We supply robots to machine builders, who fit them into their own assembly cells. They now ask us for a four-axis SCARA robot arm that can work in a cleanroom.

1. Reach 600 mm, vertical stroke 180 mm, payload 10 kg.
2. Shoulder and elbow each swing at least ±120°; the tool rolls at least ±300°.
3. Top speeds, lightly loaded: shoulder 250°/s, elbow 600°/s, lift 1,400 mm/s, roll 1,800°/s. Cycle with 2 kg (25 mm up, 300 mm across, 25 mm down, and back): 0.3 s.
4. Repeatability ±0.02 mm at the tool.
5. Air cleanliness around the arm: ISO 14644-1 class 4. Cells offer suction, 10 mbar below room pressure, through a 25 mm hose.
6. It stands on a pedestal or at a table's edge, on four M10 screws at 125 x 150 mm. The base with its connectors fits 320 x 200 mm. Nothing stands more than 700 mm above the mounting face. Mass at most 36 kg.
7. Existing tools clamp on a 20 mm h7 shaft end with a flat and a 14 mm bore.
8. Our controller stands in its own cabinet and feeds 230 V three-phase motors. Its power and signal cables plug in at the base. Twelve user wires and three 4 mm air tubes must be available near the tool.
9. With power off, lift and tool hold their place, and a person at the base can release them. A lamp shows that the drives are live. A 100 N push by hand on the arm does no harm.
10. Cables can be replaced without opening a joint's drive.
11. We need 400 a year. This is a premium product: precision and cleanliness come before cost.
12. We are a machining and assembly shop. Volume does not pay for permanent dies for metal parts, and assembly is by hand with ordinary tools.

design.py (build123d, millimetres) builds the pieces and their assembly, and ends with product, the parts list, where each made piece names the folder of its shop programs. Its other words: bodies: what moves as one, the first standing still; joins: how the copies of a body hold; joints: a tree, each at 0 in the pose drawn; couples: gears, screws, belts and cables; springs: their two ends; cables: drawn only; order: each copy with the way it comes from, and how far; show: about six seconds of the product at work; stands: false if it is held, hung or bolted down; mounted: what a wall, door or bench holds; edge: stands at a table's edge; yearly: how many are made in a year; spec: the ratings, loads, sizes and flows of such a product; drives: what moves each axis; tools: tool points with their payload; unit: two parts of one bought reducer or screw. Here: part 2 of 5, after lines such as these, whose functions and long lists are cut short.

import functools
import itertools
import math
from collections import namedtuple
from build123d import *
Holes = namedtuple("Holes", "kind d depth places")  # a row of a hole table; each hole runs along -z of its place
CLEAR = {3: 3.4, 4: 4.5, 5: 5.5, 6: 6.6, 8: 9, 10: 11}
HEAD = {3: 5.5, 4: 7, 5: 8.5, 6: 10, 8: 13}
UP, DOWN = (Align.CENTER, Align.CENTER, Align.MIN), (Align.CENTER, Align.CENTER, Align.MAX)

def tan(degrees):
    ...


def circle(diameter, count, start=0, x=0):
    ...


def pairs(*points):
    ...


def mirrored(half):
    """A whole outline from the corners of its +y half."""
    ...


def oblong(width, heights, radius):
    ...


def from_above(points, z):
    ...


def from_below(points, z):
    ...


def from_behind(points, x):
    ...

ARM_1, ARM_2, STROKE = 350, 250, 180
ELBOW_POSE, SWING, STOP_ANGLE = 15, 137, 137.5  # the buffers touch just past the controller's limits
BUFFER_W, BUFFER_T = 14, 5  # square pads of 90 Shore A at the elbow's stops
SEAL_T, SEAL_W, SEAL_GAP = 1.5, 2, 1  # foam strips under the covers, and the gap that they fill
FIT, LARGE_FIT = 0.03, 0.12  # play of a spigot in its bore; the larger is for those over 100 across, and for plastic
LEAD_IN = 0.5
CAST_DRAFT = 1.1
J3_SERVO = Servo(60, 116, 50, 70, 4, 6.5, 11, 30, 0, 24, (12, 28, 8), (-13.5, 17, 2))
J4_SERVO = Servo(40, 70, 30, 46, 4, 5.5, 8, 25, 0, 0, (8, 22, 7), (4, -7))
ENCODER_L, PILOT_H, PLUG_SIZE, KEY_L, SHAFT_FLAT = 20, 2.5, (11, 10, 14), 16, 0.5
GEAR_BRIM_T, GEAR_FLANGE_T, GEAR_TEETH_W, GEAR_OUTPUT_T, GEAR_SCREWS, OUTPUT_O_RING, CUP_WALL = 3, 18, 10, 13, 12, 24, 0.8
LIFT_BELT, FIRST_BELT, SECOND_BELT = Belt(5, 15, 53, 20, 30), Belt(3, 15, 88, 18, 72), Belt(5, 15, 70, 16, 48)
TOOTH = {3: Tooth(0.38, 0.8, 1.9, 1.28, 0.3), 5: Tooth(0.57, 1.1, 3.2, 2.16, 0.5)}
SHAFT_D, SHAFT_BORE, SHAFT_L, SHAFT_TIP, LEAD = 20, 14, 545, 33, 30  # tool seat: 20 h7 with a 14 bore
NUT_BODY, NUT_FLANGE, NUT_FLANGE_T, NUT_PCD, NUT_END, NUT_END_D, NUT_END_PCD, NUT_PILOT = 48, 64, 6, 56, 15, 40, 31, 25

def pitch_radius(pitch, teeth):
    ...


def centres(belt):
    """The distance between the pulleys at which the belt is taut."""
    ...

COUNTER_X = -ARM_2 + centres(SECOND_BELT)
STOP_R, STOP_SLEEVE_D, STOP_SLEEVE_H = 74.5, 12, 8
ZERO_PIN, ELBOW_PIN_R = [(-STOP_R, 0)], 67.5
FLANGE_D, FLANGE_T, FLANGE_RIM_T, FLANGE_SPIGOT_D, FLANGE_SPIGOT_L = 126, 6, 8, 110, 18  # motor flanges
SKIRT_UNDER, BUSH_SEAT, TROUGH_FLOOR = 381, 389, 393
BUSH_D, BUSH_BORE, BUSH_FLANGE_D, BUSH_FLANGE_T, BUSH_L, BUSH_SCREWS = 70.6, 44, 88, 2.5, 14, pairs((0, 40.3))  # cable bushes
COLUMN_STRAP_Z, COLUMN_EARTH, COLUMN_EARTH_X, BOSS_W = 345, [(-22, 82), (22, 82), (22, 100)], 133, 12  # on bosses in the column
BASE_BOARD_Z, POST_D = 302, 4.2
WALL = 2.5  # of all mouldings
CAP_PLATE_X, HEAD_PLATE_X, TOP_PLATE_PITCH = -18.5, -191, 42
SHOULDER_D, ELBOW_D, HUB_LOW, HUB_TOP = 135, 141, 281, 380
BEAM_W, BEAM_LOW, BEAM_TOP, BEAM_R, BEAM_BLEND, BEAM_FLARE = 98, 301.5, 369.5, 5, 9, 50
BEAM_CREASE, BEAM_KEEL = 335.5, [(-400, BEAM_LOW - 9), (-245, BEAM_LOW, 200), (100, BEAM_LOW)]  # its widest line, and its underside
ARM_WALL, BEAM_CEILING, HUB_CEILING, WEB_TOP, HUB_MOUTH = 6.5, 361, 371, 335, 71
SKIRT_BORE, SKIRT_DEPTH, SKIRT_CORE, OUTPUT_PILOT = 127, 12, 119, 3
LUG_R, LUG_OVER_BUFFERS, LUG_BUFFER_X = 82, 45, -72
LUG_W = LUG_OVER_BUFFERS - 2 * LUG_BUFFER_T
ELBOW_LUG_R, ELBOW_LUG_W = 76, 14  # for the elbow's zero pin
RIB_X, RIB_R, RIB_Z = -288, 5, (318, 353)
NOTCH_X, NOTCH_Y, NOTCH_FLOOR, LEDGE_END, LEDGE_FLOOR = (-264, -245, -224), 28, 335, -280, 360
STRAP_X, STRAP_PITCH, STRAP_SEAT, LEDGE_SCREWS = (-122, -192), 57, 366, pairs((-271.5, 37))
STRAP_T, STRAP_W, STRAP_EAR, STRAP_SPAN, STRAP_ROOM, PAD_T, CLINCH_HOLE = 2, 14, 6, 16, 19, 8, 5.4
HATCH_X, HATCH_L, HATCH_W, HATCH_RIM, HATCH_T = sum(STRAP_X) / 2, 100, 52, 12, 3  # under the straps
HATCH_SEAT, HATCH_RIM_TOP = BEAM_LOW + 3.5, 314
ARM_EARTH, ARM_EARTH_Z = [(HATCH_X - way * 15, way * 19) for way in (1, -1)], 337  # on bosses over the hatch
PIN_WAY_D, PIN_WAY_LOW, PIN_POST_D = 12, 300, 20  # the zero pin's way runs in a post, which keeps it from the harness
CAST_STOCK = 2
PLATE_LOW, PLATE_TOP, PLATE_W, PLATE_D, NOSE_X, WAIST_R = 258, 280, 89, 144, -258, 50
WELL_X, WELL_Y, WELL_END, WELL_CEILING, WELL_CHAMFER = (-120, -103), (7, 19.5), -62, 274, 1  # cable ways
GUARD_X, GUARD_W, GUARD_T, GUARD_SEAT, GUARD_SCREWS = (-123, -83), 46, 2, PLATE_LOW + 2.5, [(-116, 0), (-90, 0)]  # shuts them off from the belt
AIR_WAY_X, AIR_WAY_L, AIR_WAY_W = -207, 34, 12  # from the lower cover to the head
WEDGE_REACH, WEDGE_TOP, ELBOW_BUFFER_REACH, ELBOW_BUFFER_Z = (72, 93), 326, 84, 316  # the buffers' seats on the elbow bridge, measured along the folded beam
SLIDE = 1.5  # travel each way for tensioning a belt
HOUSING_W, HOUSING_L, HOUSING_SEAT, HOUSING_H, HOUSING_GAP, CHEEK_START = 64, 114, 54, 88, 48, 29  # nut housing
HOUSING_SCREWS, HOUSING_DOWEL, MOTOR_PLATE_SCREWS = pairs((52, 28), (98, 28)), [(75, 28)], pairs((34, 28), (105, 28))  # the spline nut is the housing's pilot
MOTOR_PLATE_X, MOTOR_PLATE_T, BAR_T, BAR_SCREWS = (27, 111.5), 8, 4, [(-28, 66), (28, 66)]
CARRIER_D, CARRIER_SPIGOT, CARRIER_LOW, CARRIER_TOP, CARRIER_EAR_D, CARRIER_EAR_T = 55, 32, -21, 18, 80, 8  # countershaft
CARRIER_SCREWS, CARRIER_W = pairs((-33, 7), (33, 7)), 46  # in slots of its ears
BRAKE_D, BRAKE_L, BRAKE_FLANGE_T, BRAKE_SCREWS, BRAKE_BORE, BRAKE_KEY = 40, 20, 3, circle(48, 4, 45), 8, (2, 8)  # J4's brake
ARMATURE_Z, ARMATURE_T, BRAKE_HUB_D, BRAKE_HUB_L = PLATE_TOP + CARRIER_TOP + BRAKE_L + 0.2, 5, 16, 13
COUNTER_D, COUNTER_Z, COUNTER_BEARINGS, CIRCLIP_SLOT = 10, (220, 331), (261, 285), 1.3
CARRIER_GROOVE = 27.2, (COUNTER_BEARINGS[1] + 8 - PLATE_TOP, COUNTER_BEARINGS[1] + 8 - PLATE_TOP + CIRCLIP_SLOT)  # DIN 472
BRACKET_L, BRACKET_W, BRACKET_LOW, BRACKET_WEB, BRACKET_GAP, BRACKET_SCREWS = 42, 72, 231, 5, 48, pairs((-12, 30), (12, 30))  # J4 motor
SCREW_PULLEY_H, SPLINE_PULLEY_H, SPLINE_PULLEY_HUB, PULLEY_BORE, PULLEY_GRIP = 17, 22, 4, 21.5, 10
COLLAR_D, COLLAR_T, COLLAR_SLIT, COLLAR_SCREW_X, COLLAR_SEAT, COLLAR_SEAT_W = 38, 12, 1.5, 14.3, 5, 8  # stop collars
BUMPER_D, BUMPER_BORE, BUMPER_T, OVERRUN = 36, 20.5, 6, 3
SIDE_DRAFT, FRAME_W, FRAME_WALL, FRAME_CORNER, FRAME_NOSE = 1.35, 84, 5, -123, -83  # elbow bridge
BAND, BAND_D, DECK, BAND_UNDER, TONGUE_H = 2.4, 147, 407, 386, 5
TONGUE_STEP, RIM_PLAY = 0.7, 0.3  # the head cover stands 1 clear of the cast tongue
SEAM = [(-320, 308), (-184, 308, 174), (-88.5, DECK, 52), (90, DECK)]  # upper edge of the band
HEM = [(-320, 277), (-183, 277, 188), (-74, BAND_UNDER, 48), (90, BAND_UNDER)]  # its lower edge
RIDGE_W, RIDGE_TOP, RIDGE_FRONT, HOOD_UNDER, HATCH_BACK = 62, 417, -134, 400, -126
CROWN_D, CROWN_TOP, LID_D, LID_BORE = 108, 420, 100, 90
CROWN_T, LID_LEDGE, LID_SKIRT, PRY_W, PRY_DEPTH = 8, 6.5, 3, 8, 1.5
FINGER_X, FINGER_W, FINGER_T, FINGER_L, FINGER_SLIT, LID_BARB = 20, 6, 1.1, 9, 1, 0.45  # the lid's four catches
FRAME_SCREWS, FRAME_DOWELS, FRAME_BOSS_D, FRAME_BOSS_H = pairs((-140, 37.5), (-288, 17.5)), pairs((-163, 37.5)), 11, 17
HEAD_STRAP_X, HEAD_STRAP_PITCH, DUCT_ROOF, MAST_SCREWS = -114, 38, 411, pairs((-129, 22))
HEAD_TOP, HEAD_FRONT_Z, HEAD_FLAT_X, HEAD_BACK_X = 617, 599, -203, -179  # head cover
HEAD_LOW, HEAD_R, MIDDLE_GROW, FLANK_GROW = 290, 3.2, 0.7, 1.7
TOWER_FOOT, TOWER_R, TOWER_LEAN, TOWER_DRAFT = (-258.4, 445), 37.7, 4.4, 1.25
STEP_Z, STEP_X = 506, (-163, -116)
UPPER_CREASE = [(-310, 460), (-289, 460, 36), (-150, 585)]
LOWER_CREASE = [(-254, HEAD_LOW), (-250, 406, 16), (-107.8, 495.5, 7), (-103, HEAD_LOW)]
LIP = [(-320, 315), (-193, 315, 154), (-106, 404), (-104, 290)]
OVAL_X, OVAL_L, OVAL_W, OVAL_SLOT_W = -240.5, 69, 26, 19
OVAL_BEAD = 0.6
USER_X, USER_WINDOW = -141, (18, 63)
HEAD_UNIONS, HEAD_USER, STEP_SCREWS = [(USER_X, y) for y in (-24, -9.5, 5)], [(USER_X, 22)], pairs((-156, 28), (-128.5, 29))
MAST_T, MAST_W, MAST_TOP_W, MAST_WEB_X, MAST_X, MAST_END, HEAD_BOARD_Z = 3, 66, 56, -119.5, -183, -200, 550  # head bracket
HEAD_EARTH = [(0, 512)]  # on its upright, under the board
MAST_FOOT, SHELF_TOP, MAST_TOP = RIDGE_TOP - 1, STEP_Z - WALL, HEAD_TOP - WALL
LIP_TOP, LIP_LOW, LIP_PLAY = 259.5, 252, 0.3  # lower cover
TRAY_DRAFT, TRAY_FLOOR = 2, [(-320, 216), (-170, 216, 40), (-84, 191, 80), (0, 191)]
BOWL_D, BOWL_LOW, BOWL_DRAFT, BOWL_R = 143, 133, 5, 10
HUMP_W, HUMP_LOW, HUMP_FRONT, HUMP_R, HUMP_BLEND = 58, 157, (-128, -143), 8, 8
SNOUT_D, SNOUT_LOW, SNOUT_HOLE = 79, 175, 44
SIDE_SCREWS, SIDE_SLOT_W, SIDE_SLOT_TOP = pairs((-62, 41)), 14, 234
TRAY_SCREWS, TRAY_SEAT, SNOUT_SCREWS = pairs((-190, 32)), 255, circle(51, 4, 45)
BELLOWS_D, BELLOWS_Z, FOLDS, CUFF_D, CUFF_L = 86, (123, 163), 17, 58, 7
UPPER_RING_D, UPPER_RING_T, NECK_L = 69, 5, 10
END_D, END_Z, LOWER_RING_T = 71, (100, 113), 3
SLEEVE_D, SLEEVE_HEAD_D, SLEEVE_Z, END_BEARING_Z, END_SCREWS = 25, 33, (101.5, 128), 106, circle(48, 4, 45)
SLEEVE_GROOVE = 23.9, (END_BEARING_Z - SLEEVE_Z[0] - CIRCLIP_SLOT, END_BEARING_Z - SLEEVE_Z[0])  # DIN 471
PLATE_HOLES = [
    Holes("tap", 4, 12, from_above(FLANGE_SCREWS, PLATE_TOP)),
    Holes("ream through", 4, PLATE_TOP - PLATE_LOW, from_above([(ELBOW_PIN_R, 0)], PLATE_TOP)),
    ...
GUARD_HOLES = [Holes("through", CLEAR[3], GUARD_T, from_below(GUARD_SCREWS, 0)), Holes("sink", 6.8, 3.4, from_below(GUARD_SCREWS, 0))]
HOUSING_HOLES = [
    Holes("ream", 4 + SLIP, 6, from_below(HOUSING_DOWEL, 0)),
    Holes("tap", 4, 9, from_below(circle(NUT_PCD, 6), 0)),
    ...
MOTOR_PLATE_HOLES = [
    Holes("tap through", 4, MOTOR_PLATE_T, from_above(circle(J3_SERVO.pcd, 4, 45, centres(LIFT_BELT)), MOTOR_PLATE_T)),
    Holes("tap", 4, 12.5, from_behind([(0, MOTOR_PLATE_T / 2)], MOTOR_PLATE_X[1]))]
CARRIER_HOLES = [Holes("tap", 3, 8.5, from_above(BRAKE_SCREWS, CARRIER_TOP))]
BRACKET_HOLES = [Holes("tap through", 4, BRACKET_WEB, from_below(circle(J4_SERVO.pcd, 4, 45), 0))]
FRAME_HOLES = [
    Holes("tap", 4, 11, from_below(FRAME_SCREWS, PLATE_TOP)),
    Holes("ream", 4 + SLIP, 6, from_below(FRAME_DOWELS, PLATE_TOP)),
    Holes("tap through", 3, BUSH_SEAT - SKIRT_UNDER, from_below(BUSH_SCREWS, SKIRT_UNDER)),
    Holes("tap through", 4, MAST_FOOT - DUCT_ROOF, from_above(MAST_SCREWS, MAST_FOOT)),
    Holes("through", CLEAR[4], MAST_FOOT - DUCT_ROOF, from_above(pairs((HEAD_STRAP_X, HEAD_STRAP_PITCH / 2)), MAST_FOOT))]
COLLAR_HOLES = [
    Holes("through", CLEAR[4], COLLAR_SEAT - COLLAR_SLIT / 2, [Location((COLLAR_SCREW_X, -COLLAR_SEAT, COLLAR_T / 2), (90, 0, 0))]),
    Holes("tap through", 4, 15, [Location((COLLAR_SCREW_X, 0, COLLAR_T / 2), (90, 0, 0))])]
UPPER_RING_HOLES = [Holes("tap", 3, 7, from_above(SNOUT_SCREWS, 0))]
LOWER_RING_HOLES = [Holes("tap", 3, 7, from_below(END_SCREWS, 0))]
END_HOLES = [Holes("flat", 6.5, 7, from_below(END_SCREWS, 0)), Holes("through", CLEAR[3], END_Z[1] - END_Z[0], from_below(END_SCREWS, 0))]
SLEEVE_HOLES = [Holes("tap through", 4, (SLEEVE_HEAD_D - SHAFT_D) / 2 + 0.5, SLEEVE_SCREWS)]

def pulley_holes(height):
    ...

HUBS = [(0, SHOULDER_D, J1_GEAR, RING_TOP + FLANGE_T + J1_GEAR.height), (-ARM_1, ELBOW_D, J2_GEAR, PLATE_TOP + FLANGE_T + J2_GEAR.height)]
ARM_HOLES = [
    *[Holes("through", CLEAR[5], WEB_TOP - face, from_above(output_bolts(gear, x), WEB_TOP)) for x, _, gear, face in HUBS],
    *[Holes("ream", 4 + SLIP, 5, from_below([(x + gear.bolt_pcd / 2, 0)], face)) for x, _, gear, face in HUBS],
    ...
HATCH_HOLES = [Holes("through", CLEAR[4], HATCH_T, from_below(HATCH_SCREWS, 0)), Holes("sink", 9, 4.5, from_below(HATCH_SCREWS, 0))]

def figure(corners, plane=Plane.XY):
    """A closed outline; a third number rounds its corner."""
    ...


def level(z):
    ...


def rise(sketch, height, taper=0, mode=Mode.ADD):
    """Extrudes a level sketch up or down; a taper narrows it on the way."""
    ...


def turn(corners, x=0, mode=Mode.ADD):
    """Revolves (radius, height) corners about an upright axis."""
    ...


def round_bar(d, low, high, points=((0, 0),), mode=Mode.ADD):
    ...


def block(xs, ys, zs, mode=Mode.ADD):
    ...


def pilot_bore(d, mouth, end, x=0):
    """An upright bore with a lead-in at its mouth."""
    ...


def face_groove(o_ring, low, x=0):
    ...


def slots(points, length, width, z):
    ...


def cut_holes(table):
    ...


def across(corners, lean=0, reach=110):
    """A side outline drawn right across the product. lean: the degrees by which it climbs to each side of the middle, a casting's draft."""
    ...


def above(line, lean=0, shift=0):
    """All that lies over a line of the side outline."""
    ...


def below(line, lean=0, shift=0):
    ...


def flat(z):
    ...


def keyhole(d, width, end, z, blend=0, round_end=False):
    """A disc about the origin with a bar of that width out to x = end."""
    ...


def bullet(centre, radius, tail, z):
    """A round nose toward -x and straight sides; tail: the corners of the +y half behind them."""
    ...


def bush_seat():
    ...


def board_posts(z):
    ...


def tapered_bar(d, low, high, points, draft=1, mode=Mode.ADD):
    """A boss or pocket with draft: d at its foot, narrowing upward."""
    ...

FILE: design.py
# ================================================================ first arm
@functools.cache
def arm_body():
    with BuildPart() as beam:
        for way in (1, -1):
            rise(keyhole(SHOULDER_D - 1, BEAM_W, -ARM_1, BEAM_CREASE, BEAM_FLARE), way * 50, 1)
        add(above(flat(BEAM_TOP), -CAST_DRAFT), mode=Mode.SUBTRACT)
        add(below(BEAM_KEEL, CAST_DRAFT), mode=Mode.SUBTRACT)
        fillet([e for e in beam.edges() if abs(e.center().Z - BEAM_CREASE) > 30 and abs(e.center().Y) > 1 and e.center().X > 1 - ARM_1], BEAM_R)
    with BuildPart() as body:
        add(beam.part)
        for x, d, _, _ in HUBS:
            with Locations(Location((x, 0, HUB_LOW), (0, 0, 180 if x else 0))):
                Cylinder(d / 2, HUB_TOP - HUB_LOW, align=UP)
        fillet([e for e in body.edges() if HUB_LOW < e.center().Z - 1 < HUB_TOP - 2 and e.bounding_box().size.Z < 50
                and any(abs(math.hypot(e.center().X - x, e.center().Y) - d / 2) < 0.01 for x, d, _, _ in HUBS)], BEAM_BLEND)
        for x, radius, width in ((0, LUG_R, LUG_W), (-ARM_1, ELBOW_LUG_R, ELBOW_LUG_W)):  # the shoulder's lug carries its buffers; both take a zero pin
            with BuildSketch(level(HUB_LOW)):
                with Locations((x, 0)):
                    Circle(radius)
                with Locations((x + radius * (1 if x else -1), 0)):
                    Rectangle(44, width, mode=Mode.INTERSECT)
            extrude(amount=BEAM_LOW + 3 - HUB_LOW)
        for x, y in pairs((RIB_X, BEAM_W / 2 + 2 - RIB_R)):
            with BuildSketch(Plane(origin=(x, y, sum(RIB_Z) / 2), x_dir=(0, -y, 0), z_dir=(y, 0, 0))):
                SlotCenterToCenter(RIB_Z[1] - RIB_Z[0], 2 * RIB_R, rotation=90)
                split(bisect_by=Plane.YZ)
            revolve(axis=Axis((x, y, 0), (0, 0, 1)))
    return body.part


def hatch_outline(z, grow=0):
    return slots([(HATCH_X, 0)], HATCH_L + 2 * grow, HATCH_W + 2 * grow, z)


@functools.cache
def arm_core(past=0):
    side, floor = BEAM_W / 2 - ARM_WALL, WEB_TOP + CAST_STOCK
    with BuildPart() as core:
        extrude(figure(oblong(2 * side, (BEAM_LOW + ARM_WALL, BEAM_CEILING), 4), Plane.YZ), amount=ARM_1, dir=(-1, 0, 0))
        rise(hatch_outline(BEAM_LOW, HATCH_RIM + 6), HATCH_RIM_TOP - BEAM_LOW, mode=Mode.SUBTRACT)
        rise(hatch_outline(HATCH_RIM_TOP), HUB_LOW - past - HATCH_RIM_TOP)
        round_bar(BOSS_W, ARM_EARTH_Z, BEAM_CEILING, ARM_EARTH, Mode.SUBTRACT)
        round_bar(PIN_POST_D, BEAM_LOW, BEAM_CEILING, ZERO_PIN, Mode.SUBTRACT)
        block((-STOP_R, 0), (-PIN_POST_D / 2, PIN_POST_D / 2), (BEAM_LOW, floor), Mode.SUBTRACT)
        for way in (1, -1):  # the wall behind each notch
            rise(figure([(-ARM_1, way * (NOTCH_Y - ARM_WALL)), (NOTCH_X[1] + 3, way * (NOTCH_Y - ARM_WALL), 8), (NOTCH_X[2] + 14, way * (BEAM_W / 2 + 5)), (-ARM_1, way * (BEAM_W / 2 + 5))],
                        level(NOTCH_FLOOR - ARM_WALL)), 40, mode=Mode.SUBTRACT)
        for x, d, _, _ in HUBS:
            round_bar(SKIRT_CORE + 2 * ARM_WALL, HUB_LOW, floor, [(x, 0)], Mode.SUBTRACT)
            inside, mouth = d / 2 - ARM_WALL, HUB_MOUTH / 2 - CAST_STOCK
            turn([(0, floor), (inside, floor, 4), (inside, HUB_CEILING, 4), (mouth, HUB_CEILING), (mouth, HUB_TOP + past), (0, HUB_TOP + past)], x)
    return core.part


def skirt_core(x, face, past=0):
    ceiling = face - OUTPUT_PILOT - CAST_STOCK
    with BuildPart() as core:
        turn([(0, HUB_LOW - past), (SKIRT_CORE / 2, HUB_LOW - past), (SKIRT_CORE / 2, ceiling, 5), (0, ceiling)], x)
    return core.part


def notch_outline(side, z):
    """Room for the second arm's band when the elbow is folded."""
    edge = BEAM_W / 2 + 10
    return figure([(NOTCH_X[0], side * edge), (NOTCH_X[0], side * NOTCH_Y, 5.5), (NOTCH_X[1], side * NOTCH_Y, 12), (NOTCH_X[2] + 10, side * edge)], level(z))


def ledge_outline(side, z):
    edge = BEAM_W / 2 + 10
    return figure([(LEDGE_END, side * edge), (LEDGE_END, side * NOTCH_Y, 5.5), (NOTCH_X[0] + 14, side * NOTCH_Y), (NOTCH_X[0] + 14, side * edge)], level(z))


def make_first_arm():
    with BuildPart() as arm:
        add(arm_body())
        add(arm_core(), mode=Mode.SUBTRACT)
        for x, _, gear, face in HUBS:
            add(skirt_core(x, face), mode=Mode.SUBTRACT)
            pilot_bore(SKIRT_BORE, HUB_LOW, HUB_LOW + SKIRT_DEPTH, x)
            round_bar(gear.body + 6, HUB_LOW, face - OUTPUT_PILOT, [(x, 0)], Mode.SUBTRACT)
            pilot_bore(gear.output, face - OUTPUT_PILOT, face, x)
            face_groove(OUTPUT_O_RING, face, x)
            pilot_bore(HUB_MOUTH, HUB_TOP, HUB_CEILING - 1, x)
            round_bar(HUB_MOUTH - 4, WEB_TOP, HUB_CEILING, [(x, 0)], Mode.SUBTRACT)
        for side in (1, -1):
            rise(notch_outline(side, NOTCH_FLOOR), HUB_TOP - NOTCH_FLOOR, mode=Mode.SUBTRACT)
            rise(ledge_outline(side, LEDGE_FLOOR), HUB_TOP - LEDGE_FLOOR, mode=Mode.SUBTRACT)
        rise(hatch_outline(HATCH_SEAT, HATCH_RIM + 0.5), HUB_LOW - HATCH_SEAT, mode=Mode.SUBTRACT)
        cut_holes(ARM_HOLES)
    return arm.part


def make_hatch_cover():
    with BuildPart() as cover:
        rise(hatch_outline(0, HATCH_RIM), HATCH_T)
        cut_holes(HATCH_HOLES)
    return cover.part


def bent_strip(line, thickness):
    """The section of a sheet bent at right angles along a middle line, with an inner radius of one thickness."""
    sides = []
    for hand in (1, -1):
        side = []
        for k, (x, z) in enumerate(line):
            legs = [Vector(b[0] - a[0], b[1] - a[1]).normalized() for a, b in zip(line[max(k - 1, 0):k + 1], line[max(k - 1, 0) + 1:k + 2])]
            shift = sum((Vector(-leg.Y, leg.X) for leg in legs), Vector()) * (hand * thickness / 2)
            radius = [thickness * (1.5 - 0.5 * hand * legs[0].cross(legs[1]).Z)] if len(legs) == 2 else []
            side.append((x + shift.X, z + shift.Y, *radius))
        sides.append(side)
    return figure(sides[0] + sides[1][::-1], Plane.XZ)


def strap_line(pitch):
    wall = (STRAP_SPAN + STRAP_T) / 2
    half = [(pitch / 2 + STRAP_EAR, -STRAP_T / 2), (wall, -STRAP_T / 2), (wall, -STRAP_ROOM - STRAP_T / 2)]
    return [(-x, z) for x, z in half] + half[::-1]


def strap_holes(pitch):
    return [Holes("ream through", CLINCH_HOLE, STRAP_T, from_above([(-pitch / 2, 0), (pitch / 2, 0)], 0))]


def strap(pitch):
    with BuildPart() as part:
        extrude(bent_strip(strap_line(pitch), STRAP_T), amount=STRAP_W / 2, both=True)
        cut_holes(strap_holes(pitch))
    return part.part


def make_arm_strap():
    return strap(STRAP_PITCH)


def make_head_strap():
    return strap(HEAD_STRAP_PITCH)


# ================================================================ second arm
def plate_outline(z, grow=0):
    return keyhole(PLATE_D + 2 * grow, PLATE_W + 2 * grow, NOSE_X, z, WAIST_R - grow, True)


def well_outline(side, end, z):
    return figure([(x, side * y, 5.5) for x, y in ((WELL_X[0], WELL_Y[0]), (end, WELL_Y[0]), (end, WELL_Y[1]), (WELL_X[0], WELL_Y[1]))], level(z))


def carrier_slot(z):
    return slots([(COUNTER_X, 0)], CARRIER_SPIGOT + 2 * SLIDE, CARRIER_SPIGOT, z)


def air_way(z):
    return figure(mirrored([(AIR_WAY_X + side * AIR_WAY_W / 2, AIR_WAY_L / 2, 5.5) for side in (-1, 1)]), level(z))


def guard_outline(z, play=0):
    return figure(mirrored([(x + side * play, GUARD_W / 2 + play, 5 + play) for x, side in zip(GUARD_X, (-1, 1))]), level(z))


def make_arm_plate():
    with BuildPart() as plate:
        rise(plate_outline(PLATE_LOW), PLATE_TOP - PLATE_LOW)
        pilot_bore(FLANGE_SPIGOT_D, PLATE_TOP, PLATE_LOW)
        pilot_bore(NUT_BODY, PLATE_LOW, PLATE_TOP, -ARM_2)
        rise(carrier_slot(PLATE_LOW), PLATE_TOP - PLATE_LOW, mode=Mode.SUBTRACT)
        rise(air_way(PLATE_LOW), PLATE_TOP - PLATE_LOW, mode=Mode.SUBTRACT)
        for side in (1, -1):
            rise(well_outline(side, WELL_X[1], PLATE_LOW), PLATE_TOP - PLATE_LOW, mode=Mode.SUBTRACT)
            chamfer(plate.edges(Select.LAST).group_by(Axis.Z)[-1], WELL_CHAMFER)
            rise(well_outline(side, WELL_END, PLATE_LOW), WELL_CEILING - PLATE_LOW, mode=Mode.SUBTRACT)
        rise(guard_outline(PLATE_LOW, 0.5), GUARD_SEAT - PLATE_LOW, mode=Mode.SUBTRACT)
        cut_holes(PLATE_HOLES)
    return plate.part


def make_cable_guard():
    with BuildPart() as guard:
        rise(guard_outline(0), GUARD_T)
        cut_holes(GUARD_HOLES)
    return guard.part


def housing_outline(z):
    return bullet(0, HOUSING_W / 2, [(HOUSING_L, HOUSING_W / 2)], z)


def housing_gap(z):
    return figure(mirrored([(NUT_BODY / 2 + 12, HOUSING_GAP / 2, 12), (HOUSING_L + 25, HOUSING_GAP / 2)]), level(z))


def make_nut_housing():
    with BuildPart() as housing:
        rise(housing_outline(0), HOUSING_H)
        rise(housing_gap(0), HOUSING_H, mode=Mode.SUBTRACT)
        block((-HOUSING_W, CHEEK_START), (-HOUSING_W, HOUSING_W), (HOUSING_SEAT, HOUSING_H), Mode.SUBTRACT)
        block((0, HOUSING_L), (-HOUSING_GAP / 2, HOUSING_GAP / 2), (HOUSING_SEAT, HOUSING_H), Mode.SUBTRACT)  # the lift belt runs between the cheeks
        pilot_bore(NUT_BODY, HOUSING_SEAT, HOUSING_SEAT / 2)
        pilot_bore(NUT_BODY, 0, HOUSING_SEAT / 2)
        cut_holes(HOUSING_HOLES)
    return housing.part


def motor_plate_outline(z):
    return figure(mirrored([(x, HOUSING_W / 2, 2) for x in MOTOR_PLATE_X]), level(z))


def make_lift_motor_plate():
    with BuildPart() as plate:
        rise(motor_plate_outline(0), MOTOR_PLATE_T)
        pilot_bore(J3_SERVO.pilot, MOTOR_PLATE_T, 0, centres(LIFT_BELT))
        rise(slots(MOTOR_PLATE_SCREWS, CLEAR[4] + 2 * SLIDE, CLEAR[4], 0), MOTOR_PLATE_T, mode=Mode.SUBTRACT)
        cut_holes(MOTOR_PLATE_HOLES)
    return plate.part


TENSION_SCREW = [(0, HOUSING_H + MOTOR_PLATE_T / 2)]


def make_tension_bar():
    low, top, side = BAR_SCREWS[0][1] - 7, TENSION_SCREW[0][1] + 7, HOUSING_W / 2 + 0.4
    with BuildPart() as bar:
        rise(figure([(-side, low, 2), (side, low, 2), (side, low + 14, 3), (6, top, 3), (-6, top, 3), (-side, low + 14, 3)]), BAR_T)
        round_bar(CLEAR[4], 0, BAR_T, BAR_SCREWS + TENSION_SCREW, Mode.SUBTRACT)
    return bar.part


def carrier_section():
    """Both 6000 bearings sit in one bore, between a lip and a DIN 472 ring."""
    seat, spigot, c = 13, CARRIER_SPIGOT / 2 - 0.05, LEAD_IN
    lip, (groove, (ring, over_ring)) = COUNTER_BEARINGS[0] - PLATE_TOP, CARRIER_GROOVE
    return [(11.5, CARRIER_LOW), (spigot - c, CARRIER_LOW), (spigot, CARRIER_LOW + c), (spigot, 0), (CARRIER_EAR_D / 2, 0), (CARRIER_EAR_D / 2, CARRIER_EAR_T),
            (CARRIER_D / 2, CARRIER_EAR_T), (CARRIER_D / 2, CARRIER_TOP - c), (CARRIER_D / 2 - c, CARRIER_TOP), (seat + c, CARRIER_TOP), (seat, CARRIER_TOP - c),
            (seat, over_ring), (groove / 2, over_ring), (groove / 2, ring), (seat, ring), (seat, lip), (11.5, lip)]


def make_bearing_carrier():
    with BuildPart() as carrier:
        turn(carrier_section())
        block((-CARRIER_EAR_D, CARRIER_EAR_D), (-CARRIER_W / 2, CARRIER_W / 2), (CARRIER_LOW, CARRIER_TOP), Mode.INTERSECT)
        rise(slots(CARRIER_SCREWS, CLEAR[4] + 2 * SLIDE, CLEAR[4], 0), CARRIER_EAR_T, mode=Mode.SUBTRACT)
        cut_holes(CARRIER_HOLES)
    return carrier.part


def counter_section():
    low, top = COUNTER_Z
    r, seat, tip, c = COUNTER_D / 2 - 0.01, COUNTER_D / 2 + 0.005, BRAKE_BORE / 2 - 0.01, LEAD_IN
    lower, upper = COUNTER_BEARINGS
    return [(0, low), (r - c, low), (r, low + c), (r, lower - 1), (seat, lower), (seat, lower + 8), (6.5, lower + 8), (6.5, upper), (seat, upper), (seat, upper + 8),
            (r, upper + 9), (r, ARMATURE_Z), (tip, ARMATURE_Z), (tip, top - c), (tip - c, top), (0, top)]


COUNTER_FLAT_Z, BRAKE_KEY_Z = (COUNTER_Z[0], COUNTER_BEARINGS[0] - 3), ARMATURE_Z + BRAKE_HUB_L / 2


def keyway(shaft, width, length, z):
    """The seat of a DIN 6885 key, toward +x."""
    with BuildSketch(Plane.YZ.offset(shaft / 2 - 0.6 * width)) as sketch:
        with Locations((0, z)):
            SlotOverall(length, width, rotation=90)
    return sketch.sketch


def make_countershaft():
    with BuildPart() as shaft:
        turn(counter_section())
        block((COUNTER_D / 2 - SHAFT_FLAT, COUNTER_D), (-5, 5), COUNTER_FLAT_Z, Mode.SUBTRACT)  # for the pulleys' set screws
        extrude(keyway(BRAKE_BORE, *BRAKE_KEY, BRAKE_KEY_Z), amount=2, dir=(1, 0, 0), mode=Mode.SUBTRACT)
    return shaft.part


def bracket_outline(z):
    return figure(mirrored([(-BRACKET_L / 2, BRACKET_W / 2, 3), (BRACKET_L / 2, BRACKET_W / 2, 3)]), level(z))


def make_roll_motor_bracket():
    height = PLATE_LOW - BRACKET_LOW
    with BuildPart() as bracket:
        rise(bracket_outline(0), height)
        block((-BRACKET_L, BRACKET_L), (-BRACKET_GAP / 2, BRACKET_GAP / 2), (BRACKET_WEB, height), Mode.SUBTRACT)
        pilot_bore(J4_SERVO.pilot, 0, BRACKET_WEB)
        rise(slots(BRACKET_SCREWS, CLEAR[5] + 2 * SLIDE, CLEAR[5], 0), height, mode=Mode.SUBTRACT)
        cut_holes(BRACKET_HOLES)
    return bracket.part


def tip_radius(pitch, teeth):
    return pitch_radius(pitch, teeth) - TOOTH[pitch].land


def groove_centres(pitch, teeth, half_steps=0):
    return circle(2 * (tip_radius(pitch, teeth) - TOOTH[pitch].depth) + TOOTH[pitch].groove, teeth, 180 + 180 * half_steps / teeth)


def toothed_rim(pitch, teeth, z, half_steps=0):
    """HTD grooves: round at the bottom, and flared at the mouth."""
    tip = tip_radius(pitch, teeth)
    with BuildSketch(level(z)) as rim:
        Circle(tip)
        with Locations(*groove_centres(pitch, teeth, half_steps)):
            Circle(TOOTH[pitch].groove / 2, mode=Mode.SUBTRACT)
        fillet([v for v in rim.vertices() if math.hypot(v.X, v.Y) > tip - 0.001], TOOTH[pitch].tip)
    return rim.sketch


def nut_pulley_section(rim, height, hub):
    bore, pilot, c = PULLEY_BORE / 2, (NUT_PILOT - FIT) / 2, 0.3
    foot = [(NUT_END_D / 2, 0), (NUT_END_D / 2, hub), (rim, hub)] if hub else [(rim, 0)]
    return [(bore, -2), (pilot - c, -2), (pilot, c - 2), (pilot, 0), *foot, (rim, height), (bore, height)]


def nut_pulley(belt, height, hub):
    with BuildPart() as pulley:
        rise(toothed_rim(belt.pitch, belt.large, hub), height - hub)
        round_bar(NUT_END_D if hub else NUT_PILOT, -2, height)
        turn(nut_pulley_section(tip_radius(belt.pitch, belt.large) + 1, height, hub), mode=Mode.INTERSECT)
        cut_holes(pulley_holes(height))
    return pulley.part


def make_screw_pulley():
    return nut_pulley(LIFT_BELT, SCREW_PULLEY_H, 0)


def make_spline_pulley():
    return nut_pulley(SECOND_BELT, SPLINE_PULLEY_H, SPLINE_PULLEY_HUB)


def collar_section():
    bore, rim, c = SHAFT_D / 2 + 0.01, COLLAR_D / 2, LEAD_IN
    return [(bore, 0), (rim, 0), (rim, COLLAR_T - c), (rim - c, COLLAR_T), (bore + c, COLLAR_T), (bore, COLLAR_T - c)]


def make_stop_collar():
    with BuildPart() as collar:
        turn(collar_section())
        block((0, COLLAR_D), (-COLLAR_SLIT / 2, COLLAR_SLIT / 2), (0, COLLAR_T), Mode.SUBTRACT)
        with BuildSketch(Plane.XZ.offset(COLLAR_SEAT)):  # the seat for the screw's head
            with Locations((COLLAR_SCREW_X + COLLAR_SEAT_W / 2, COLLAR_T / 2)):
                SlotCenterToCenter(COLLAR_SEAT_W, COLLAR_SEAT_W)
        extrude(amount=COLLAR_D / 2, mode=Mode.SUBTRACT)
        cut_holes(COLLAR_HOLES)
    return collar.part


def make_bumper():
    with BuildPart() as bumper:
        round_bar(BUMPER_D, 0, BUMPER_T)
        round_bar(BUMPER_BORE, 0, BUMPER_T, mode=Mode.SUBTRACT)
    return bumper.part


def upper_ring_section():
    bore, neck, rim, c = SNOUT_HOLE / 2, CUFF_D / 2, UPPER_RING_D / 2, LEAD_IN
    low = -UPPER_RING_T - NECK_L
    return [(bore, low), (neck - c, low), (neck, low + c), (neck, -UPPER_RING_T), (rim - c, -UPPER_RING_T), (rim, c - UPPER_RING_T), (rim, 0), (bore, 0)]


def make_upper_ring():
    with BuildPart() as ring:
        turn(upper_ring_section())
        cut_holes(UPPER_RING_HOLES)
    return ring.part


def lower_ring_section():
    bore, neck, rim, top, c = SLEEVE_HEAD_D / 2 + 1, CUFF_D / 2, END_D / 2, LOWER_RING_T + NECK_L, LEAD_IN
    return [(bore, 0), (rim, 0), (rim, LOWER_RING_T - c), (rim - c, LOWER_RING_T), (neck, LOWER_RING_T), (neck, top - c), (neck - c, top), (bore, top)]


def make_lower_ring():
    with BuildPart() as ring:
        turn(lower_ring_section())
        cut_holes(LOWER_RING_HOLES)
    return ring.part

def end_collar_section():
    """Holds the outer ring of a 6805 bearing."""
    gap, seat, rim, top, floor, c = SHAFT_D / 2 + 0.5, 18.5, END_D / 2, END_Z[1] - END_Z[0], END_BEARING_Z - END_Z[0], LEAD_IN
    return [(gap, 0), (rim - c, 0), (rim, c), (rim, top - c), (rim - c, top), (seat + c, top), (seat, top - c), (seat, floor), (17.3, floor), (17.3, 1.2), (gap, 1.2)]


def make_end_collar():
    with BuildPart() as collar:
        turn(end_collar_section())
        cut_holes(END_HOLES)
    return collar.part


def sleeve_section():
    """Carries the bearing's inner ring between a shoulder and a DIN 471 ring."""
    bore, seat, head, top, c = SHAFT_D / 2 + 0.01, SLEEVE_D / 2 + 0.005, SLEEVE_HEAD_D / 2, SLEEVE_Z[1] - SLEEVE_Z[0], 0.3
    groove, (below_ring, ring) = SLEEVE_GROOVE
    return [(bore, c), (bore + c, 0), (seat - c, 0), (seat, c), (seat, below_ring), (groove / 2, below_ring), (groove / 2, ring), (seat, ring), (seat, ring + 7), (14.2, ring + 7),
            (14.2, ring + 9), (head, ring + 9), (head, top), (bore, top)]


def make_bearing_sleeve():
    with BuildPart() as sleeve:
        turn(sleeve_section())
        cut_holes(SLEEVE_HOLES)
    return sleeve.part


# ================================================================ elbow bridge and head
def frame_outline(z, inset=0):
    side = FRAME_W / 2 - inset
    return bullet(NOSE_X, side, [(FRAME_CORNER - 0.41 * inset, side), (FRAME_NOSE - 1.41 * inset, 0, 22 - inset)], z)


SWEEP_DRAFT = 1.6  # on the band's sloping edges


def beside_beam(reach, gap, side=1):
    """A point of the second arm, so far along the beam and so far from its flank when the elbow lies at its stop."""
    x, y, _ = (Rot(0, 0, STOP_ANGLE) * Pos(reach, BEAM_W / 2 + gap)).position
    return x, side * y


def wedge(stock=0):
    """Fills out the foot of the bridge's nose; its flanks are the seats of the elbow's buffers."""
    inner, outer = [beside_beam(reach, BUFFER_T - stock) for reach in WEDGE_REACH]
    with BuildPart() as part:
        rise(figure(mirrored([(outer[0] - 1, 0), outer, inner, (inner[0] + 0.3, 0)]), level(PLATE_TOP)), WEDGE_TOP + 1 - PLATE_TOP)
        add(above(flat(WEDGE_TOP), -CAST_DRAFT), mode=Mode.SUBTRACT)
    return part.part


@functools.cache
def frame_body():
    height = CROWN_TOP - PLATE_TOP
    step = SEAM[1][1] + (HATCH_BACK - SEAM[1][0]) * (DECK - SEAM[1][1]) / (SEAM[2][0] - SEAM[1][0])
    with BuildPart() as wall:
        rise(frame_outline(PLATE_TOP), height, SIDE_DRAFT)
        add(above(SEAM, -SWEEP_DRAFT, -2), mode=Mode.SUBTRACT)
    with BuildPart() as tongue:
        rise(frame_outline(PLATE_TOP, TONGUE_STEP), height, SIDE_DRAFT)
        add(above([*SEAM[:2], (HATCH_BACK, step), (HATCH_BACK + 2, step - 2 * TONGUE_H), (0, DECK - 2 * TONGUE_H + 20)], -SWEEP_DRAFT, TONGUE_H), mode=Mode.SUBTRACT)
    with BuildPart() as ridge:
        rise(figure(mirrored([(RIDGE_FRONT, 0), (RIDGE_FRONT + 0.7, RIDGE_W / 2), (0, RIDGE_W / 2)]), level(PLATE_TOP)), height)
        add(above(flat(RIDGE_TOP), -CAST_DRAFT), mode=Mode.SUBTRACT)
        fillet([e for e in ridge.edges() if e.bounding_box().min.Z > HOOD_UNDER and abs(e.center().Y) > RIDGE_W / 2 - 0.1], 2)
        add(below(HEM, SWEEP_DRAFT, 8), mode=Mode.SUBTRACT)
    with BuildPart() as crown:
        turn([(0, DECK - 5), (ELBOW_D / 2 - 1, DECK - 5), (ELBOW_D / 2 - 1, DECK - 2), (CROWN_D / 2 + 5, DECK + 4, 20), (CROWN_D / 2 - 1, CROWN_TOP), (0, CROWN_TOP)])
    with BuildPart() as body:
        rise(keyhole(BAND_D, FRAME_W + 2 * BAND, NOSE_X, PLATE_TOP, WAIST_R, True), height, SIDE_DRAFT)
        add(above(SEAM, -SWEEP_DRAFT), mode=Mode.SUBTRACT)
        add(below(HEM, SWEEP_DRAFT), mode=Mode.SUBTRACT)
        round_bar(ELBOW_D - 3, SKIRT_UNDER, BUSH_SEAT + 3)
        for part in (wall, tongue, ridge, crown):
            add(part.part)
        add(wedge())
    return body.part


@functools.cache
def frame_core(past=0):
    duct, mouth = RIDGE_W / 2 - FRAME_WALL, LID_BORE / 2 - CAST_STOCK
    with BuildPart() as passage:
        block((RIDGE_FRONT - 1, 0), (-duct, duct), (PLATE_TOP, DUCT_ROOF))
        add(below(HEM, 0, 7), mode=Mode.SUBTRACT)
    with BuildPart() as core:
        rise(frame_outline(PLATE_TOP, FRAME_WALL), CROWN_TOP + past - PLATE_TOP, SIDE_DRAFT)
        add(across([(RIDGE_FRONT, 500), (RIDGE_FRONT, HOOD_UNDER), (HATCH_BACK, HOOD_UNDER), (HATCH_BACK, HOOD_UNDER - 42), (-60, HOOD_UNDER - 42), (-60, 500)]), mode=Mode.SUBTRACT)
        round_bar(FRAME_BOSS_D, PLATE_TOP, PLATE_TOP + FRAME_BOSS_H, FRAME_SCREWS + FRAME_DOWELS, Mode.SUBTRACT)
        add(passage.part)
        turn([(0, SKIRT_UNDER - 1 - past), (BUSH_D / 2 - 2.5, SKIRT_UNDER - 1 - past), (BUSH_D / 2 - 2.5, TROUGH_FLOOR), (ELBOW_D / 2 - 8, TROUGH_FLOOR, 3), (ELBOW_D / 2 - 8, DECK - 5, 3),
              (mouth + 6, CROWN_TOP - CROWN_T), (mouth, CROWN_TOP - CROWN_T), (mouth, CROWN_TOP + past), (0, CROWN_TOP + past)])
    return core.part


MAST_SEAT_X = (RIDGE_FRONT - 1, HEAD_STRAP_X + 5)
PRY_Y = LID_D / 2 + 1, CROWN_D / 2 + PRY_W
HOUSING_ROOM_X, HOUSING_ROOM_W = (FRAME_DOWELS[0][0] - 10, FRAME_SCREWS[0][0] + 10), HOUSING_W + 3  # the bosses' flanks are milled to clear the nut housing


def housing_room(z):
    return figure(mirrored([(x, HOUSING_ROOM_W / 2, 6.5) for x in HOUSING_ROOM_X]), level(z))


def make_elbow_bridge():
    with BuildPart() as bridge:
        add(frame_body())
        add(frame_core(), mode=Mode.SUBTRACT)
        bush_seat()
        rise(housing_room(PLATE_TOP), FRAME_BOSS_H + 1, mode=Mode.SUBTRACT)
        pilot_bore(LID_BORE, CROWN_TOP, CROWN_TOP - CROWN_T - 1)
        with BuildSketch(level(CROWN_TOP)):  # a notch to prise the lid off
            with Locations((0, sum(PRY_Y) / 2)):
                SlotCenterToCenter(PRY_Y[1] - PRY_Y[0], PRY_W, rotation=90)
        extrude(amount=-PRY_DEPTH, mode=Mode.SUBTRACT)
        round_bar(LID_BORE + 3, CROWN_TOP - LID_LEDGE - 3, CROWN_TOP - LID_LEDGE, mode=Mode.SUBTRACT)
        block(MAST_SEAT_X, (-RIDGE_W, RIDGE_W), (MAST_FOOT, RIDGE_TOP + 1), Mode.SUBTRACT)
        cut_holes(FRAME_HOLES)
    return bridge.part


def make_elbow_lid():
    """Four slit fingers snap under the bridge's crown. Their barbs have 45 degree backs: some 25 N under the rim prise the lid off."""
    rim, skirt, catch = LID_D / 2, LID_BORE / 2 - 0.05, -LID_LEDGE
    inside, barb, edges = skirt - FINGER_T, skirt + LID_BARB, (FINGER_X - FINGER_W / 2, FINGER_X + FINGER_W / 2)
    with BuildPart() as fingers:
        turn([(inside - 0.1, 0), (inside + 0.1, -FINGER_L), (skirt - 0.3, -FINGER_L), (barb, catch - LID_BARB - 0.4), (barb, catch - LID_BARB), (skirt, catch), (skirt, 0)])
        block((-edges[1], edges[1]), (-rim, rim), (-FINGER_L, 0), Mode.INTERSECT)
        block((-edges[0], edges[0]), (-rim, rim), (-FINGER_L, 0), Mode.SUBTRACT)
    with BuildPart() as lid:
        turn([(0, 0), (inside - 0.1, 0), (inside, -LID_SKIRT), (skirt - 0.3, -LID_SKIRT), (skirt, 1 - LID_SKIRT), (skirt, 0), (rim, 0), (rim - 0.05, WALL, 2), (0, WALL)])
        for side in (1, -1):
            block((side * (edges[0] - FINGER_SLIT), side * (edges[1] + FINGER_SLIT)), (-rim, rim), (-LID_SKIRT, 0), Mode.SUBTRACT)
        add(fingers.part)
    return lid.part


def head_layer(grow):
    """The head's tapering wall, so much outside the elbow bridge's."""
    side = FRAME_W / 2 + grow
    with BuildPart() as layer:
        rise(bullet(NOSE_X, side, [(-80, side)], PLATE_TOP), HEAD_TOP - PLATE_TOP, SIDE_DRAFT)
    return layer.part


def roof_height(x):
    return HEAD_TOP - (HEAD_FLAT_X - x) * (HEAD_TOP - HEAD_FRONT_Z) / (HEAD_FLAT_X + 280)


def back_x(z):
    return STEP_X[0] + (z - STEP_Z) * (HEAD_BACK_X - STEP_X[0]) / (HEAD_TOP - STEP_Z)


def side_edges(part):
    return [e for e in part.edges() if e.bounding_box().size.Y < 15 and abs(e.center().Y) > 25 and e.bounding_box().max.Z > HEAD_LOW + 1]


@functools.cache
def head_body(inset=0):
    """The head cover's outside or, with an inset, the room in it: a leaning tower, the middle, a raised flank, and the lip."""
    radius, top, foot = HEAD_R - inset, HEAD_TOP - inset, TOWER_FOOT[1]
    with BuildPart() as upright:
        rise(bullet(0, TOWER_R - inset, [(150, TOWER_R - inset)], 0), 200, TOWER_DRAFT)
    with BuildPart() as tower:
        add(Location((TOWER_FOOT[0], 0, foot), (0, TOWER_LEAN, 0)) * upright.part)
        add(across([(-320, foot + 5), (-320, roof_height(-320) - inset), (HEAD_FLAT_X, top, 20 - inset), (back_x(top) - inset, top, 5 - inset), (back_x(foot + 5) - inset, foot + 5)]), mode=Mode.INTERSECT)
        fillet([e for e in side_edges(tower) if e.bounding_box().min.Z > HEAD_TOP - 6], radius)
    with BuildPart() as middle:
        add(head_layer(MIDDLE_GROW - inset))
        add(across([(-320, HEAD_LOW), (-320, HEAD_FRONT_Z), (back_x(HEAD_FRONT_Z) - inset, HEAD_FRONT_Z), (back_x(STEP_Z - inset) - inset, STEP_Z - inset, 1.5 + inset),
                    (STEP_X[1] - inset, STEP_Z - inset, 4.5 - inset), (STEP_X[1] + 5 - inset, HEAD_LOW)]), mode=Mode.INTERSECT)
        fillet([e for e in side_edges(middle) if e.bounding_box().min.X > STEP_X[1] - 8], radius)
        add(above(UPPER_CREASE + [(-80, UPPER_CREASE[-1][1])], 0, -1.6 * inset), mode=Mode.SUBTRACT)
    with BuildPart() as flank:
        add(head_layer(FLANK_GROW - inset))
        add(across([(x + inset * (1 if x < -200 else -1), z - 1.2 * inset * (z > HEAD_LOW), *[v - inset for v in r]) for x, z, *r in LOWER_CREASE]), mode=Mode.INTERSECT)
        fillet([e for e in side_edges(flank) if e.bounding_box().min.X > STEP_X[1]], radius - 0.3)
    with BuildPart() as lip:
        add(head_layer(RIM_PLAY if inset else BAND + RIM_PLAY))
        add(below([*SEAM[:2], (-109, 386)], -SWEEP_DRAFT, TONGUE_H + SEAL_GAP) if inset else across([(-320, 290), *LIP]), mode=Mode.INTERSECT)
    with BuildPart() as body:
        for part in (middle, tower, flank, lip):
            add(part.part)
    return body.part


def under_head():
    """All below the head cover's rim: the band, and the ridge that passes under its back."""
    with BuildPart() as under:
        add(below(SEAM, -SWEEP_DRAFT, SEAL_GAP))
        rise(figure(mirrored([(-120, RIDGE_W / 2 + 2), (0, RIDGE_W / 2 + 2)]), level(RIDGE_TOP - 45)), 45 + SEAL_GAP, 1.2)
    return under.part


@functools.cache
def head_outside():
    with BuildPart() as cover:
        add(head_body())
        add(under_head(), mode=Mode.SUBTRACT)
        rise(slots([(OVAL_X, 0)], OVAL_L - OVAL_W + OVAL_SLOT_W, OVAL_SLOT_W, HEAD_FRONT_Z - 5), 25, mode=Mode.SUBTRACT)
        rise(figure(mirrored([(USER_X + side * USER_WINDOW[0] / 2, USER_WINDOW[1] / 2, 5) for side in (-1, 1)]), level(STEP_Z - WALL - 1)), WALL + 2, mode=Mode.SUBTRACT)
        round_bar(CLEAR[3], STEP_Z - WALL - 1, STEP_Z + 1, STEP_SCREWS, Mode.SUBTRACT)
        round_bar(CLEAR[3], HEAD_TOP - WALL - 1, HEAD_TOP + 1, pairs((HEAD_PLATE_X, TOP_PLATE_PITCH / 2)), Mode.SUBTRACT)
    return cover.part


def make_head_cover():
    with BuildPart() as cover:
        add(head_outside())
        add(head_body(WALL), mode=Mode.SUBTRACT)
    return cover.part


def make_head_seal():
    """A foam strip under the head cover's rim, along the band and over the ridge."""
    squeeze = SEAL_T - SEAL_GAP
    with BuildPart() as ridge:
        block((RIDGE_FRONT, 0), (squeeze - RIDGE_W / 2, RIDGE_W / 2 - squeeze), (PLATE_TOP, RIDGE_TOP))
        add(above(flat(RIDGE_TOP), -CAST_DRAFT, -squeeze), mode=Mode.SUBTRACT)
    with BuildPart() as seal:
        add(head_body())
        add(head_body(WALL), mode=Mode.SUBTRACT)
        add(under_head(), mode=Mode.INTERSECT)
        add(below(SEAM, -SWEEP_DRAFT, -squeeze), mode=Mode.SUBTRACT)
        add(ridge.part, mode=Mode.SUBTRACT)
    return seal.part


def roof_line(shift):
    return [(x, roof_height(OVAL_X + x) - roof_height(OVAL_X) + shift) for x in (-60, 60)]


def make_oval_insert():
    """Stops the slot through which tool lines may be led into the shaft. It stands upright in the sloping roof, and a bead snaps under it."""
    stem, over_bead = OVAL_SLOT_W, OVAL_SLOT_W + 2 * OVAL_BEAD
    with BuildPart() as spigot:
        rise(slots([(0, 0)], OVAL_L - OVAL_W + over_bead, over_bead, -15), 30)
        add(below(roof_line(-WALL - 2)), mode=Mode.SUBTRACT)
        chamfer(spigot.faces().filter_by(lambda f: f.normal_at().Z < -0.9)[0].edges(), 1)
        add(above(roof_line(-WALL - 0.1)), mode=Mode.SUBTRACT)
        rise(slots([(0, 0)], OVAL_L - OVAL_W + stem - 0.1, stem - 0.1, -15), 30)
        rise(slots([(0, 0)], OVAL_L - OVAL_W + stem - 4, stem - 4, -15), 30, mode=Mode.SUBTRACT)
        add(below(roof_line(-WALL - 2)), mode=Mode.SUBTRACT)
        add(above(roof_line(1)), mode=Mode.SUBTRACT)
    with BuildPart() as dish:
        rise(slots([(0, 0)], OVAL_L - 8, OVAL_W - 8, -15), 30)
        add(below(roof_line(2.2)), mode=Mode.SUBTRACT)
    with BuildPart() as insert:
        rise(slots([(0, 0)], OVAL_L, OVAL_W, -15), 30)
        add(below(roof_line(0)), mode=Mode.SUBTRACT)
        add(above(roof_line(3)), mode=Mode.SUBTRACT)
        fillet(insert.faces().filter_by(lambda f: f.normal_at().Z > 0.9)[0].edges(), 1.5)
        add(dish.part, mode=Mode.SUBTRACT)
        add(spigot.part)
    return insert.part


MAST_LINE = [(RIDGE_FRONT, MAST_FOOT + MAST_T / 2), (MAST_WEB_X - MAST_T / 2, MAST_FOOT + MAST_T / 2), (MAST_WEB_X - MAST_T / 2, SHELF_TOP - MAST_T / 2),
             (MAST_X - MAST_T / 2, SHELF_TOP - MAST_T / 2), (MAST_X - MAST_T / 2, MAST_TOP - MAST_T / 2), (MAST_END, MAST_TOP - MAST_T / 2)]
MAST_WAIST_X = -170  # from here on the bracket is as narrow as the tower
MAST_HOLES = [
    Holes("through", CLEAR[4], MAST_T, from_below(MAST_SCREWS, MAST_FOOT)),
    Holes("through", 7, MAST_T, from_above(MAST_SCREWS, SHELF_TOP)),  # for the driver
    Holes("through", 10.2, MAST_T, from_above(HEAD_UNIONS, SHELF_TOP)),
    Holes("through", 12.2, MAST_T, from_above(HEAD_USER, SHELF_TOP)),
    Holes("tap through", 3, MAST_T, from_above(STEP_SCREWS, SHELF_TOP) + from_above(pairs((HEAD_PLATE_X, TOP_PLATE_PITCH / 2)), MAST_TOP)),
    Holes("tap through", 4, MAST_T, from_behind(HEAD_EARTH, MAST_X)),
    Holes("ream through", POST_D, MAST_T, from_behind(board_posts(HEAD_BOARD_Z), MAST_X))]


def make_head_bracket():
    """Carries the head's board, the user panel and the head cover."""
    with BuildPart() as bracket:
        extrude(bent_strip(MAST_LINE, MAST_T), amount=MAST_W / 2, both=True)
        for side in (1, -1):
            block((MAST_END, MAST_WAIST_X), (side * MAST_TOP_W / 2, side * MAST_W), (SHELF_TOP - MAST_T, MAST_TOP), Mode.SUBTRACT)
        cut_holes(MAST_HOLES)
    return bracket.part


# ================================================================ lower cover
@functools.cache
def lower_body(inset=0):
    """The lower cover's outside under its lip or, with an inset, the room in it."""
    side, top, soft = PLATE_W / 2 - 0.3 - inset, LIP_LOW + 1, 3 - inset
    with BuildPart() as tray:
        rise(bullet(NOSE_X, side, [(-65 + 0.3 * inset, side, 42 + inset), (-36, 59.5 - 1.2 * inset)], top), -70, TRAY_DRAFT)
        add(below(TRAY_FLOOR, 0, inset), mode=Mode.SUBTRACT)
        fillet([e for e in tray.edges() if e.bounding_box().max.Z < TRAY_FLOOR[0][1] + inset + 1 and (e.bounding_box().size.X > 1)], soft)
    with BuildPart() as hump:
        rise(figure(mirrored([(-160, HUMP_W / 2 + 1.5 - inset), (-20, HUMP_W / 2 + 1.5 - inset)]), level(TRAY_FLOOR[0][1] + 6)), -70, 1.5)
        add(across([(HUMP_FRONT[0] + inset, HUMP_LOW + inset), (0, HUMP_LOW + inset), (0, 230), (HUMP_FRONT[1] + inset, 230)]), mode=Mode.INTERSECT)
        fillet([e for e in hump.edges() if e.center().Z < 210 and e.center().X < -30], HUMP_R - inset)
    with BuildPart() as body:
        rim, low = BOWL_D / 2 - inset, BOWL_LOW + inset
        turn([(0, top), (rim, top), (rim - (top - low) * tan(BOWL_DRAFT), low, BOWL_R - inset), (0, low)])
        add(hump.part)
        fillet([e for e in body.edges(Select.NEW) if e.center().Z < TRAY_FLOOR[0][1]], HUMP_BLEND + inset)
        add(tray.part)
        rim, low = SNOUT_D / 2 - inset, SNOUT_LOW + inset
        turn([(0, 222), (rim, 222), (rim - (222 - low) * tan(2), low, soft), (0, low)], -ARM_2)
    return body.part


def side_slot(side, z, grow=0):
    x, y = SIDE_SCREWS[0]
    half = SIDE_SLOT_W / 2 + grow
    return figure([(x - half, side * 75), (x - half, side * (y - 5 - grow), 1.5 + grow), (x + half, side * (y - 5 - grow), 1.5 + grow), (x + half, side * 75)], level(z))


@functools.cache
def lower_outside():
    with BuildPart() as cover:
        add(lower_body())
        rise(plate_outline(LIP_TOP, LIP_PLAY + WALL - 0.3), LIP_LOW - LIP_TOP, 1)
        for side in (1, -1):
            rise(side_slot(side, SIDE_SLOT_TOP), BOWL_LOW - SIDE_SLOT_TOP, -1, Mode.SUBTRACT)
        tapered_bar(9.6, TRAY_FLOOR[0][1] - 1, TRAY_SEAT, TRAY_SCREWS, 1, Mode.SUBTRACT)
        round_bar(CLEAR[4], SIDE_SLOT_TOP - 1, LIP_TOP, SIDE_SCREWS + TRAY_SCREWS, Mode.SUBTRACT)
        round_bar(SNOUT_HOLE, SNOUT_LOW, SNOUT_LOW + WALL + 1, [(-ARM_2, 0)], Mode.SUBTRACT)
        round_bar(CLEAR[3], SNOUT_LOW, SNOUT_LOW + WALL + 1, [(x - ARM_2, y) for x, y in SNOUT_SCREWS], Mode.SUBTRACT)
    return cover.part


@functools.cache
def lower_room():
    ledge = PLATE_LOW - SEAL_GAP
    with BuildPart() as room:
        add(lower_body(WALL))
        rise(plate_outline(ledge, -WALL + 0.1), LIP_LOW + 1 - ledge, 1)
        for side in (1, -1):
            rise(side_slot(side, SIDE_SLOT_TOP + WALL, WALL), BOWL_LOW - SIDE_SLOT_TOP, -1, Mode.SUBTRACT)
        tapered_bar(9.5, SIDE_SLOT_TOP, ledge, SIDE_SCREWS, 1, Mode.SUBTRACT)
        rise(plate_outline(ledge, LIP_PLAY), LIP_TOP - ledge)
        round_bar(7, ledge, PLATE_LOW, SIDE_SCREWS, Mode.SUBTRACT)  # the bosses bear on the plate, and so set the seal's squeeze
        tapered_bar(14, TRAY_FLOOR[0][1], PLATE_LOW, TRAY_SCREWS, 1, Mode.SUBTRACT)
    return room.part


def make_lower_cover():
    with BuildPart() as cover:
        add(lower_outside())
        add(lower_room(), mode=Mode.SUBTRACT)
    return cover.part


def make_lower_seal():
    """A foam strip on the lower cover's ledge. The plate squeezes it by a third."""
    low = PLATE_LOW - SEAL_GAP
    with BuildPart() as seal:
        rise(plate_outline(low), SEAL_T)
        rise(plate_outline(low, -SEAL_W), SEAL_T, mode=Mode.SUBTRACT)
    return seal.part


# ================================================================ bought drives
def servo_stations(servo):
    """The heights of the frame's back, and of the rear and front ends of the room in it."""
    back, width = ENCODER_L - servo.length, servo.bearing[2]
    return back, back + width + 3, -width - 3


def servo_outline(servo, z):
    """A square, with its corners cut away for the mounting screws."""
    room = HEAD[servo.screw] / 2 + 0.7
    near = servo.pcd / 2 / math.sqrt(2) - room
    with BuildSketch(level(z)) as sketch:
        Rectangle(servo.frame, servo.frame)
        with PolarLocations(0, 4):
            add(figure([(near, near, room), (servo.frame, near), (servo.frame, servo.frame), (near, servo.frame)]), mode=Mode.SUBTRACT)
    return sketch.sketch


@functools.cache
def make_motor_frame(servo):
    back, rear, front = servo_stations(servo)
    bore, seat, room = servo.bearing[0] / 2 + 1, servo.bearing[1] / 2, 0.42 * servo.frame
    with BuildPart() as frame:
        Box(servo.frame, servo.frame, servo.flange, align=DOWN)
        round_bar(servo.pcd + 2 * servo.screw + 2, -servo.flange, 0, mode=Mode.INTERSECT)
        round_bar(CLEAR[servo.screw], -servo.flange, 0, circle(servo.pcd, 4, 45), Mode.SUBTRACT)
        round_bar(servo.pilot - FIT, 0, PILOT_H)
        rise(servo_outline(servo, back), -back - servo.flange)
        turn([(0, PILOT_H), (bore, PILOT_H), (bore, -2), (seat, -2), (seat, front), (room, front), (room, rear), (seat, rear), (seat, back + 2), (bore, back + 2),
              (bore, back), (0, back)], mode=Mode.SUBTRACT)
    return frame.part


@functools.cache
def ring(bore, outside, width):
    with BuildPart() as part:
        round_bar(outside, 0, width)
        round_bar(bore, 0, width, mode=Mode.SUBTRACT)
    return part.part


@functools.cache
def make_inner_ring(bore, split, width):
    """A ball bearing's inner ring, with the track in which the outer ring's balls run."""
    with BuildPart() as inner:
        turn([(bore / 2, 0, 0.45), (split / 2, 0), *track(split / 2, width), (split / 2, width), (bore / 2, width, 0.45)])
    return inner.part


@functools.cache
def make_outer_ring(split, outside, width):
    bore = split / 2 + 0.02
    with BuildPart() as outer:
        turn([(outside / 2, 0, 0.45), (bore, 0), *track(bore, width), (bore, width), (outside / 2, width, 0.45)])
    return outer.part


def track(r, width):
    return [(r, width / 2 - 0.6), (r - 0.6, width / 2), (r, width / 2 + 0.6)]


def make_motor_bearing(servo):
    return ring(*servo.bearing)


def motor_bearing_places(servo):
    return [Pos(0, 0, -2 - servo.bearing[2]), Pos(0, 0, servo_stations(servo)[0] + 2)]


def make_stator(servo):
    """A laminated core with its end windings."""
    _, rear, front = servo_stations(servo)
    low, top, bore, rim = rear + servo.brake + 1, front - 1, 0.25 * servo.frame + 0.5, 0.42 * servo.frame
    with BuildPart() as stator:
        turn([(bore + 1, low), (rim - 2, low), (rim - 2, low + 5), (rim, low + 5), (rim, top - 5), (rim - 2, top - 5), (rim - 2, top), (bore + 1, top), (bore + 1, top - 5),
              (bore, top - 5), (bore, low + 5), (bore + 1, low + 5)])
    return stator.part


def make_rotor(servo):
    """The shaft with its magnets and the encoder's disc."""
    back, rear, front = servo_stations(servo)
    journal, tip = servo.bearing[0] - 0.04, servo.shaft / 2 - 0.01
    with BuildPart() as rotor:
        turn([(0, 0), (tip, 0), (tip, servo.reach - LEAD_IN), (tip - LEAD_IN, servo.reach), (0, servo.reach)])
        round_bar(journal, back - 8, 0)
        round_bar(journal + 3, rear - 0.97, front + 0.97)
        round_bar(0.5 * servo.frame, rear + servo.brake + 6, front - 6)
        round_bar(0.5 * servo.frame, back - 8, back - 7)
        if servo.brake:
            round_bar(0.7 * servo.frame, rear + servo.brake - 6, rear + servo.brake - 3)
        if servo.key:
            extrude(keyway(servo.shaft, servo.key, KEY_L, servo.reach - 4 - KEY_L / 2), amount=servo.key, dir=(1, 0, 0), mode=Mode.SUBTRACT)
            round_bar(4, servo.reach - 11, servo.reach, mode=Mode.SUBTRACT)
        else:
            block((servo.shaft / 2 - SHAFT_FLAT, servo.shaft), (-5, 5), (PILOT_H, servo.reach), Mode.SUBTRACT)
    return rotor.part


def make_encoder(servo):
    """A battery-less absolute encoder: its reading board under a cap."""
    back = servo_stations(servo)[0]
    with BuildPart() as encoder:
        rise(servo_outline(servo, back), -ENCODER_L)
        round_bar(0.8 * servo.frame, back - ENCODER_L + 2, back, mode=Mode.SUBTRACT)
        round_bar(0.8 * servo.frame, back - 11, back - 9.4)
    return encoder.part
